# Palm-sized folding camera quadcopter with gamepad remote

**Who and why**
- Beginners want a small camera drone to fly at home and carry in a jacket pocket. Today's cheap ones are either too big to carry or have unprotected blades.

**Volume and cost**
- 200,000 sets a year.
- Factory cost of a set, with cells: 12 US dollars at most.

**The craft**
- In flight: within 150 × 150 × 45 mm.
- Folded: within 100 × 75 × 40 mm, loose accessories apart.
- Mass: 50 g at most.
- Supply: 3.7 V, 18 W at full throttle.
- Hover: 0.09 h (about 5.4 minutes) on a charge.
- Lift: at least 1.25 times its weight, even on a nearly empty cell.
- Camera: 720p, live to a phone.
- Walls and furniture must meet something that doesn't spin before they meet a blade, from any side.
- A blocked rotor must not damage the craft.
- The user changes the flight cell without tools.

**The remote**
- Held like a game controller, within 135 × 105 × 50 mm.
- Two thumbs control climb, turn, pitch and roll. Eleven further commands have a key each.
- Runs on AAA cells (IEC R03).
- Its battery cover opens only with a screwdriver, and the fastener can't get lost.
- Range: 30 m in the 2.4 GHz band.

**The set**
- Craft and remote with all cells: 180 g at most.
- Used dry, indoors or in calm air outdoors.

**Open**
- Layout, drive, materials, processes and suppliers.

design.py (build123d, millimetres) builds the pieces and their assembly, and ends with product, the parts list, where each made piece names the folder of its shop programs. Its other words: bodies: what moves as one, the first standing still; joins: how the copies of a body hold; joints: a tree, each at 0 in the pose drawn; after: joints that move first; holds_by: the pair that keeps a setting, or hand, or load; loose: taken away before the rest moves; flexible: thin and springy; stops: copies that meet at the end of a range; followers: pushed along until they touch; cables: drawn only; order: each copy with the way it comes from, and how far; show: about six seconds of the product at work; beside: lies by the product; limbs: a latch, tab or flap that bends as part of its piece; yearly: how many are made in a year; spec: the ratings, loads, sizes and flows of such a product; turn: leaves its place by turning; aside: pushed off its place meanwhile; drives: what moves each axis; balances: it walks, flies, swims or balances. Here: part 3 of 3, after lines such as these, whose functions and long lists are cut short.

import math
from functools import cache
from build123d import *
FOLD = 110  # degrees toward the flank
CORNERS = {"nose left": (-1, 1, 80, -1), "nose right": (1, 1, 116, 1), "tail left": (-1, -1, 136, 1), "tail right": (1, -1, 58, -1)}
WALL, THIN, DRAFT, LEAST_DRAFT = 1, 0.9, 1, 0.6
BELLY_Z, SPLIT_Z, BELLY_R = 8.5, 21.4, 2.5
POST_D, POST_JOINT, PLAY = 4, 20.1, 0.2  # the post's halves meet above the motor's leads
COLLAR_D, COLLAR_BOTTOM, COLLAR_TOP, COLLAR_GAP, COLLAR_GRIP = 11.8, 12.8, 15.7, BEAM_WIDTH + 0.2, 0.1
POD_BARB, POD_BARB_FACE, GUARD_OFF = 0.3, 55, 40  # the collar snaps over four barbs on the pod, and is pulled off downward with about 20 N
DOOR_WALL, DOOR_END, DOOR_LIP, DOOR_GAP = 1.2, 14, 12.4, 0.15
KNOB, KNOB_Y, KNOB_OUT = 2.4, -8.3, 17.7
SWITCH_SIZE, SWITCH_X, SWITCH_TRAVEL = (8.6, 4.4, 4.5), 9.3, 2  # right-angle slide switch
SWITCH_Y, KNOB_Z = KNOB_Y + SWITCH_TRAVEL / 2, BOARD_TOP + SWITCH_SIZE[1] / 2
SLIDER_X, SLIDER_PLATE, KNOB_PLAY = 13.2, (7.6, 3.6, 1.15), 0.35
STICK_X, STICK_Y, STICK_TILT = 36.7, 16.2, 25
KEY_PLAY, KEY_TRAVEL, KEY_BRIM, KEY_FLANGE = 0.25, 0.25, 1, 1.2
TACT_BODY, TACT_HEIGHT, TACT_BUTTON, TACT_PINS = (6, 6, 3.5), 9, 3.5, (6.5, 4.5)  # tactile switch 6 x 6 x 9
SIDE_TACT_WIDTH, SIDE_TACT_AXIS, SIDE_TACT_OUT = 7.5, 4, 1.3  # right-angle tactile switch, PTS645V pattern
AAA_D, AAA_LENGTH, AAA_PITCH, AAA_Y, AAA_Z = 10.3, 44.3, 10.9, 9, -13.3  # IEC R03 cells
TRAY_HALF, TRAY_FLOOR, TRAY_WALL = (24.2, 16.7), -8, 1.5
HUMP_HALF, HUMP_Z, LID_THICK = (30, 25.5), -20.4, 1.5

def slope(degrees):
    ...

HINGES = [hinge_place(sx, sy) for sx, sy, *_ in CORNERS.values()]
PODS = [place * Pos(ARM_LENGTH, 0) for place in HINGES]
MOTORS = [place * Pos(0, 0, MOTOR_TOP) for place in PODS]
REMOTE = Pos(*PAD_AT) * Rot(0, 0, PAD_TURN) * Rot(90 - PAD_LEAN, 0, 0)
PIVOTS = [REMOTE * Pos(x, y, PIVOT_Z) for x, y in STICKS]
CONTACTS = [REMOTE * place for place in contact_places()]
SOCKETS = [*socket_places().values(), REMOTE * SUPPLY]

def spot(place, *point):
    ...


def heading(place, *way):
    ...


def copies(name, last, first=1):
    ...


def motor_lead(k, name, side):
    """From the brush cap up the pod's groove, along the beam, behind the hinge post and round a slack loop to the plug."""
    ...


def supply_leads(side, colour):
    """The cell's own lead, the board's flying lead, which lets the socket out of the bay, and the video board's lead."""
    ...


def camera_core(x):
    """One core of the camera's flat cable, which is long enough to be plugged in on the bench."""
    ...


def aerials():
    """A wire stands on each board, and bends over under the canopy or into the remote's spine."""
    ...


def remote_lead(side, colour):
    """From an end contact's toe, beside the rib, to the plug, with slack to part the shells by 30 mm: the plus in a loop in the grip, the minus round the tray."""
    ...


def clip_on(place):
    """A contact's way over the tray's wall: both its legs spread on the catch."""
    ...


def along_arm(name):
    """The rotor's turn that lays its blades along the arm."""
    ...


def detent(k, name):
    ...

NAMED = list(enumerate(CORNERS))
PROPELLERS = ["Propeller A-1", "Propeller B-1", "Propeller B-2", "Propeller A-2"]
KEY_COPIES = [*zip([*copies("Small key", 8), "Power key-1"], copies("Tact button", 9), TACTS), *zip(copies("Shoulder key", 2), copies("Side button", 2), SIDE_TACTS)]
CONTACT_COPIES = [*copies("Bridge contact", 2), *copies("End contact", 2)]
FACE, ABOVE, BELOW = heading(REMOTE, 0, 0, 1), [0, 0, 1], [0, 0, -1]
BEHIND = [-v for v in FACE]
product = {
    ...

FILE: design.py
    "joins": [
        *[[f"Motor-{k + 1}", f"Arm-{k + 1}", "press"] for k, _ in NAMED],
        *[[f"Arm cover-{k + 1}", f"Arm-{k + 1}", "snap"] for k, _ in NAMED],
        *[[PROPELLERS[k], f"Motor shaft-{k + 1}", "press"] for k, _ in NAMED],
        *[[part, "Flight board-1", "solder"] for part in (*copies("Lead socket", 5), "Power switch-1", "Slider transistor-1")],
        *[[f"Lead plug-{k}", f"Lead socket-{k}", "press"] for k in range(1, 7)],
        ["Cell plug-1", "Cell socket-1", "press"], ["Slider-1", "Switch lever-1", "press"], ["Cell door-1", "Lower shell-1", "snap"], ["Cell socket-1", "Cell door-1", "rests"],
        # the foam is cut from self-adhesive sheet; the barometer's sticks to the frame's shelf, and presses its dry, open face on the sensor
        ["Sensor foam-1", "Frame-1", "glue"], ["Foam pad-1", "Lower shell-1", "glue"], ["Foam pad-2", "Lower shell-1", "glue"], ["Video board-1", "Foam pad-2", "glue"],
        *[[part, "Remote board-1", "solder"] for part in (*copies("Stick module", 2), *copies("Tact switch", 9), *copies("Side switch", 2), "Lead socket-6")],
        *[[f"Stick cap-{k}", f"Stick lever-{k}", "press"] for k in (1, 2)],
        *[[part, "Remote back-1", "snap"] for part in CONTACT_COPIES],
        ["Screw retainer-1", "Remote screw-9", "press"],
    ],
    "joints": [
        # the guards come off for folding: with them on, the rims of two neighbours meet at about 30 degrees
        *[{"name": f"fold {name}", "type": "hinge", "on": "hull", "moves": f"arm {name}", "at": spot(HINGES[k], 0, 0, POST_JOINT), "axis": [0, 0, -CORNERS[name][0] * CORNERS[name][1]],
           "range": [0, FOLD], "after": {f"rotor {name}": along_arm(name)}, "holds_by": [f"detent {name}", f"Arm-{k + 1}"]} for k, name in NAMED],
        *[{"name": f"rotor {name}", "type": "hinge", "on": f"arm {name}", "moves": f"rotor {name}", "at": spot(MOTORS[k], 0, 0, 0), "axis": [0, 0, CORNERS[name][3]]} for k, name in NAMED],
        *[{"name": f"guard {name}", "type": "slide", "on": f"arm {name}", "moves": f"guard {name}", "at": spot(PODS[k], 0, 0, COLLAR_TOP), "axis": BELOW,
           "range": [0, GUARD_OFF], "loose": True} for k, name in NAMED],
        {"name": "power", "type": "slide", "on": "hull", "moves": "slider", "at": [SLIDER_X, KNOB_Y, KNOB_Z], "axis": [0, 1, 0], "range": [0, SWITCH_TRAVEL]},
        *[{"name": name, "type": "hinge", "on": on, "moves": moves, "at": spot(PIVOTS[k - 1], 0, 0, 0), "axis": heading(REMOTE, *axis), "range": [-STICK_TILT, STICK_TILT], "holds_by": "hand"}
          for k, (ahead, across) in ((1, ("throttle", "yaw")), (2, ("pitch", "roll")))
          for name, on, moves, axis in ((ahead, "hull", f"yoke {k}", (-1, 0, 0)), (across, f"yoke {k}", f"stick {k}", (0, 1, 0)))],
        *[{"name": f"key {k + 1}", "type": "slide", "on": "hull", "moves": f"key {k + 1}", "range": [0, KEY_TRAVEL],
           **({"at": spot(place, 0, 0, TACT_HEIGHT), "axis": BEHIND} if "Tact" in button else {"at": spot(place, 0, 0, SIDE_TACT_AXIS), "axis": heading(place, 0, -1, 0)})}
          for k, (_, button, place) in enumerate(KEY_COPIES)],
    ],
    "stops": [{"joint": f"fold {name}", "at": angle, "between": [f"Arm-{k + 1}", "Lower shell-1"]} for k, name in NAMED for angle in (0, FOLD)],
    "limbs": [detent(k, name) for k, name in NAMED],
    "followers": [{"joint": f"detent {name}", "between": [f"detent {name}", f"Arm-{k + 1}"], "toward": -1} for k, name in NAMED],
    # direct drive by a 1.2 ohm winding, 50000 rpm unloaded, from a cell and leads of 0.08 ohm. Full throttle on a 3.7 V cell leaves 3.3 V: 27600 rpm, 0.66 N mm, 1.1 A
    #   and 16.5 g a rotor, 66 g in all for a craft of 46 g (80 g at 4.2 V, 61 g at 3.5 V). All four stalled at once give 1.5 N mm each
    "drives": [{"joint": f"rotor {name}", "by": [f"Motor-{k + 1}", f"Motor shaft-{k + 1}"], "rated": 0.0007, "peak": 0.0015, "speed": 50000 * 6, "brake": False} for k, name in NAMED],
    "balances": True,
    "beside": ["Remote front-1"],
    # Rails of the craft: VBAT, 3.7 V from the flight cell by the flying lead, 4.7 A at full thrust; with all four stalled 9.5 A, and 10.8 A on a full cell
    #   (cell 9 A and 18 A burst, plug 9 A and 15 A burst);
    #   VSW, the same behind the power switch, 60 mA; +3V0 from its regulator, 40 mA, for controller, radio, gyro and barometer.
    # Motors: VBAT and a low-side MOSFET each (Q1 to Q4, 5 A) with a flywheel diode, by J1 to J4 and two 0.5 mm leads through the hinge.
    #   The common return of Q1 to Q4 runs through Q6, the slider's transistor. Its gate hangs on VSW and has a pull-down, so that it opens with the slider.
    # Blocked rotor: a 5 milliohm shunt in the cell's minus shows the controller the 1.5 A that it adds, and all four gates drop within 0.2 s.
    # Video board: VBAT and Q5, 0.22 A, by J5 and two leads; the camera hangs on it by its flat cable. Gyro and barometer: I2C1; radio: SPI1, with a wire aerial.
    # Stop: the remote's stop key drops all four gates; so does the power switch, since each gate has a pull-down, and Q6 opens with it even if one of the four has failed short.
    # Rails of the remote: 4.5 V from three AAA cells, 60 mA, by two leads, a plug and a diode against reversed cells; +3V0 from its regulator for controller, radio, sticks and keys.
    "cables": [
        *[motor_lead(k, name, side) for k, name in NAMED for side in (1, -1)],
        *supply_leads(1, "red"), *supply_leads(-1, "black"),
        *[camera_core(0.3 * k) for k in range(-4, 5)],
        remote_lead(1, "red"), remote_lead(-1, "black"), *aerials(),
    ],
    "order": [
        {"put": ["Lower shell-1"]},
        # camera and video board come plugged together, and the flat cable's loop lets them go in one after the other
        {"put": ["Camera-1"], "path": [[0, -5.5, 0], [0, 0, 20]]},
        {"put": ["Foam pad-2"], "from": ABOVE, "travel": 20},
        {"put": ["Video board-1"], "from": ABOVE, "travel": 20},
        *[step for k, name in NAMED for step in (
            {"group": f"arm {name}", "steps": [{"put": [f"Arm-{k + 1}"]}, {"put": [f"Motor-{k + 1}", f"Motor shaft-{k + 1}"], "from": ABOVE, "travel": 20}]},
            {"put": [f"@arm {name}"], "from": ABOVE, "travel": 30},
            {"put": [f"Arm cover-{k + 1}"], "from": ABOVE, "travel": 20})],  # the leads are laid round the post in full view, before the cover goes on
        {"group": "electronics", "steps": [
            {"put": ["Flight board-1"]}, {"put": [*copies("Lead socket", 5), "Slider transistor-1"], "from": ABOVE, "travel": 10},
            {"put": ["Power switch-1", "Switch lever-1"], "from": ABOVE, "travel": 10}, {"put": ["Slider-1"], "from": [1, 0, 0], "travel": 10}]},
        {"put": ["@electronics"], "from": ABOVE, "travel": 20},
        {"put": copies("Short screw", 2), "from": ABOVE, "travel": 15},
        # motors, cell and video board come with their leads and plugs on; each plug has a step of its own
        *[{"put": [f"Lead plug-{k + 1}"], "path": [[4 * v for v in heading(place, 0, 1, 0)], [0, 0, 15]]} for k, place in enumerate(SOCKETS[:5])],
        {"group": "lid", "steps": [{"put": ["Canopy-1"]}, {"put": ["Frame-1"], "from": BELOW, "travel": 20}, {"put": copies("Short screw", 4, 3), "from": BELOW, "travel": 20},
                                   {"put": ["Sensor foam-1"], "from": BELOW, "travel": 20}]},
        {"put": ["@lid"], "from": ABOVE, "travel": 30},
        {"put": copies("Hinge screw", 4), "from": BELOW, "travel": 20},
        {"put": ["Foam pad-1"], "from": BELOW, "travel": 20},
        # the socket hangs out of the bay on the board's flying lead, and is plugged up there
        {"group": "cell lead", "steps": [{"put": ["Cell socket-1"]}, {"put": ["Cell plug-1"], "from": [1, 0, 0], "travel": 10}]},
        {"put": ["@cell lead"], "from": BELOW, "travel": 20},
        {"put": ["Flight cell-1"], "from": BELOW, "travel": 20},
        {"put": ["Cell door-1"], "turn": {"at": [0, DOOR_END, BELLY_Z + WALL / 2], "axis": [1, 0, 0], "angle": 15}, "path": [[0, -2.5, -0.6], [0, 0, -15]],
         "aside": {"Cell socket-1": [0, 0, 1.5], "Cell plug-1": [0, 0, 1.5]}},
        {"put": PROPELLERS, "from": ABOVE, "travel": 15},
        {"put": copies("Guard", 4), "from": BELOW, "travel": 40},
        {"group": "remote electronics", "steps": [
            {"put": ["Remote board-1"]}, {"put": ["Lead socket-6"], "from": BEHIND, "travel": 10},
            {"put": [*copies("Tact switch", 9), *copies("Tact button", 9), *copies("Side switch", 2), *copies("Side button", 2)], "from": FACE, "travel": 15},
            {"put": [*copies("Stick module", 2), *copies("Stick yoke", 2), *copies("Stick lever", 2)], "from": FACE, "travel": 15},
            {"put": copies("Stick cap", 2), "from": FACE, "travel": 25}]},
        {"group": "remote tray", "steps": [{"put": ["Remote back-1"]}, *[{"put": [name], "path": clip_on(place)} for name, place in zip(CONTACT_COPIES, CONTACTS)]]},
        {"group": "remote", "steps": [
            {"put": ["Remote front-1"]},
            {"put": [*(key for key, *_ in KEY_COPIES), "Top insert-1"], "from": BEHIND, "travel": 25},
            {"put": ["@remote electronics"], "from": BEHIND, "travel": 35},
            {"put": copies("Remote screw", 4), "from": BEHIND, "travel": 15},
            {"put": ["Lead plug-6"], "path": [[4 * v for v in heading(SOCKETS[5], 0, 1, 0)], [15 * v for v in BEHIND]]},
            {"put": ["@remote tray"], "from": BEHIND, "travel": 25},
            {"put": copies("Remote screw", 8, 5), "from": BEHIND, "travel": 30},
            {"put": copies("AAA cell", 3), "from": BEHIND, "travel": 20},
            {"put": ["Screw retainer-1"], "from": BEHIND, "travel": 15},  # the door's screw is driven through it, and keeps it from then on
            {"put": ["Remote door-1"], "turn": {"at": spot(REMOTE, 0, AAA_Y - TRAY_HALF[1] - 0.9, HUMP_Z), "axis": heading(REMOTE, -1, 0, 0), "angle": 8},
             "path": [[2.6 * v for v in heading(REMOTE, 0, 1, -slope(8))], [15 * v for v in BEHIND]]},
            {"put": ["Remote screw-9"], "from": BEHIND, "travel": 15}]},
        {"put": ["@remote"], "from": ABOVE, "travel": 30},
    ],
    "show": [
        {"move": {"power": SWITCH_TRAVEL}, "seconds": 0.3},
        {"move": {"throttle": STICK_TILT, **{f"rotor {name}": 360 for name in CORNERS}}, "seconds": 0.7, "steady": True},
        {"move": {"roll": STICK_TILT, "yaw": -STICK_TILT / 2, **{f"rotor {name}": 1800 for name in CORNERS}}, "seconds": 1.8, "steady": True},
        {"move": {"throttle": 0, "roll": 0, "yaw": 0, **{f"rotor {name}": 1980 + along_arm(name) for name in CORNERS}}, "seconds": 0.6},
        {"move": {"power": 0}, "seconds": 0.2},
        # two opposite arms at a time: their guards come off, they fold and open, and the guards go on again
        *[{"move": {f"{joint} {name}": value for name in pair}, "seconds": 0.5} for pair in (("nose left", "tail right"), ("nose right", "tail left"))
          for joint, value in (("guard", GUARD_OFF), ("fold", 85), ("fold", 0), ("guard", 0))],
    ],
    "spec": {"grams": 167, "volts": 3.7, "watts": 18, "run_hours": 0.09},
}
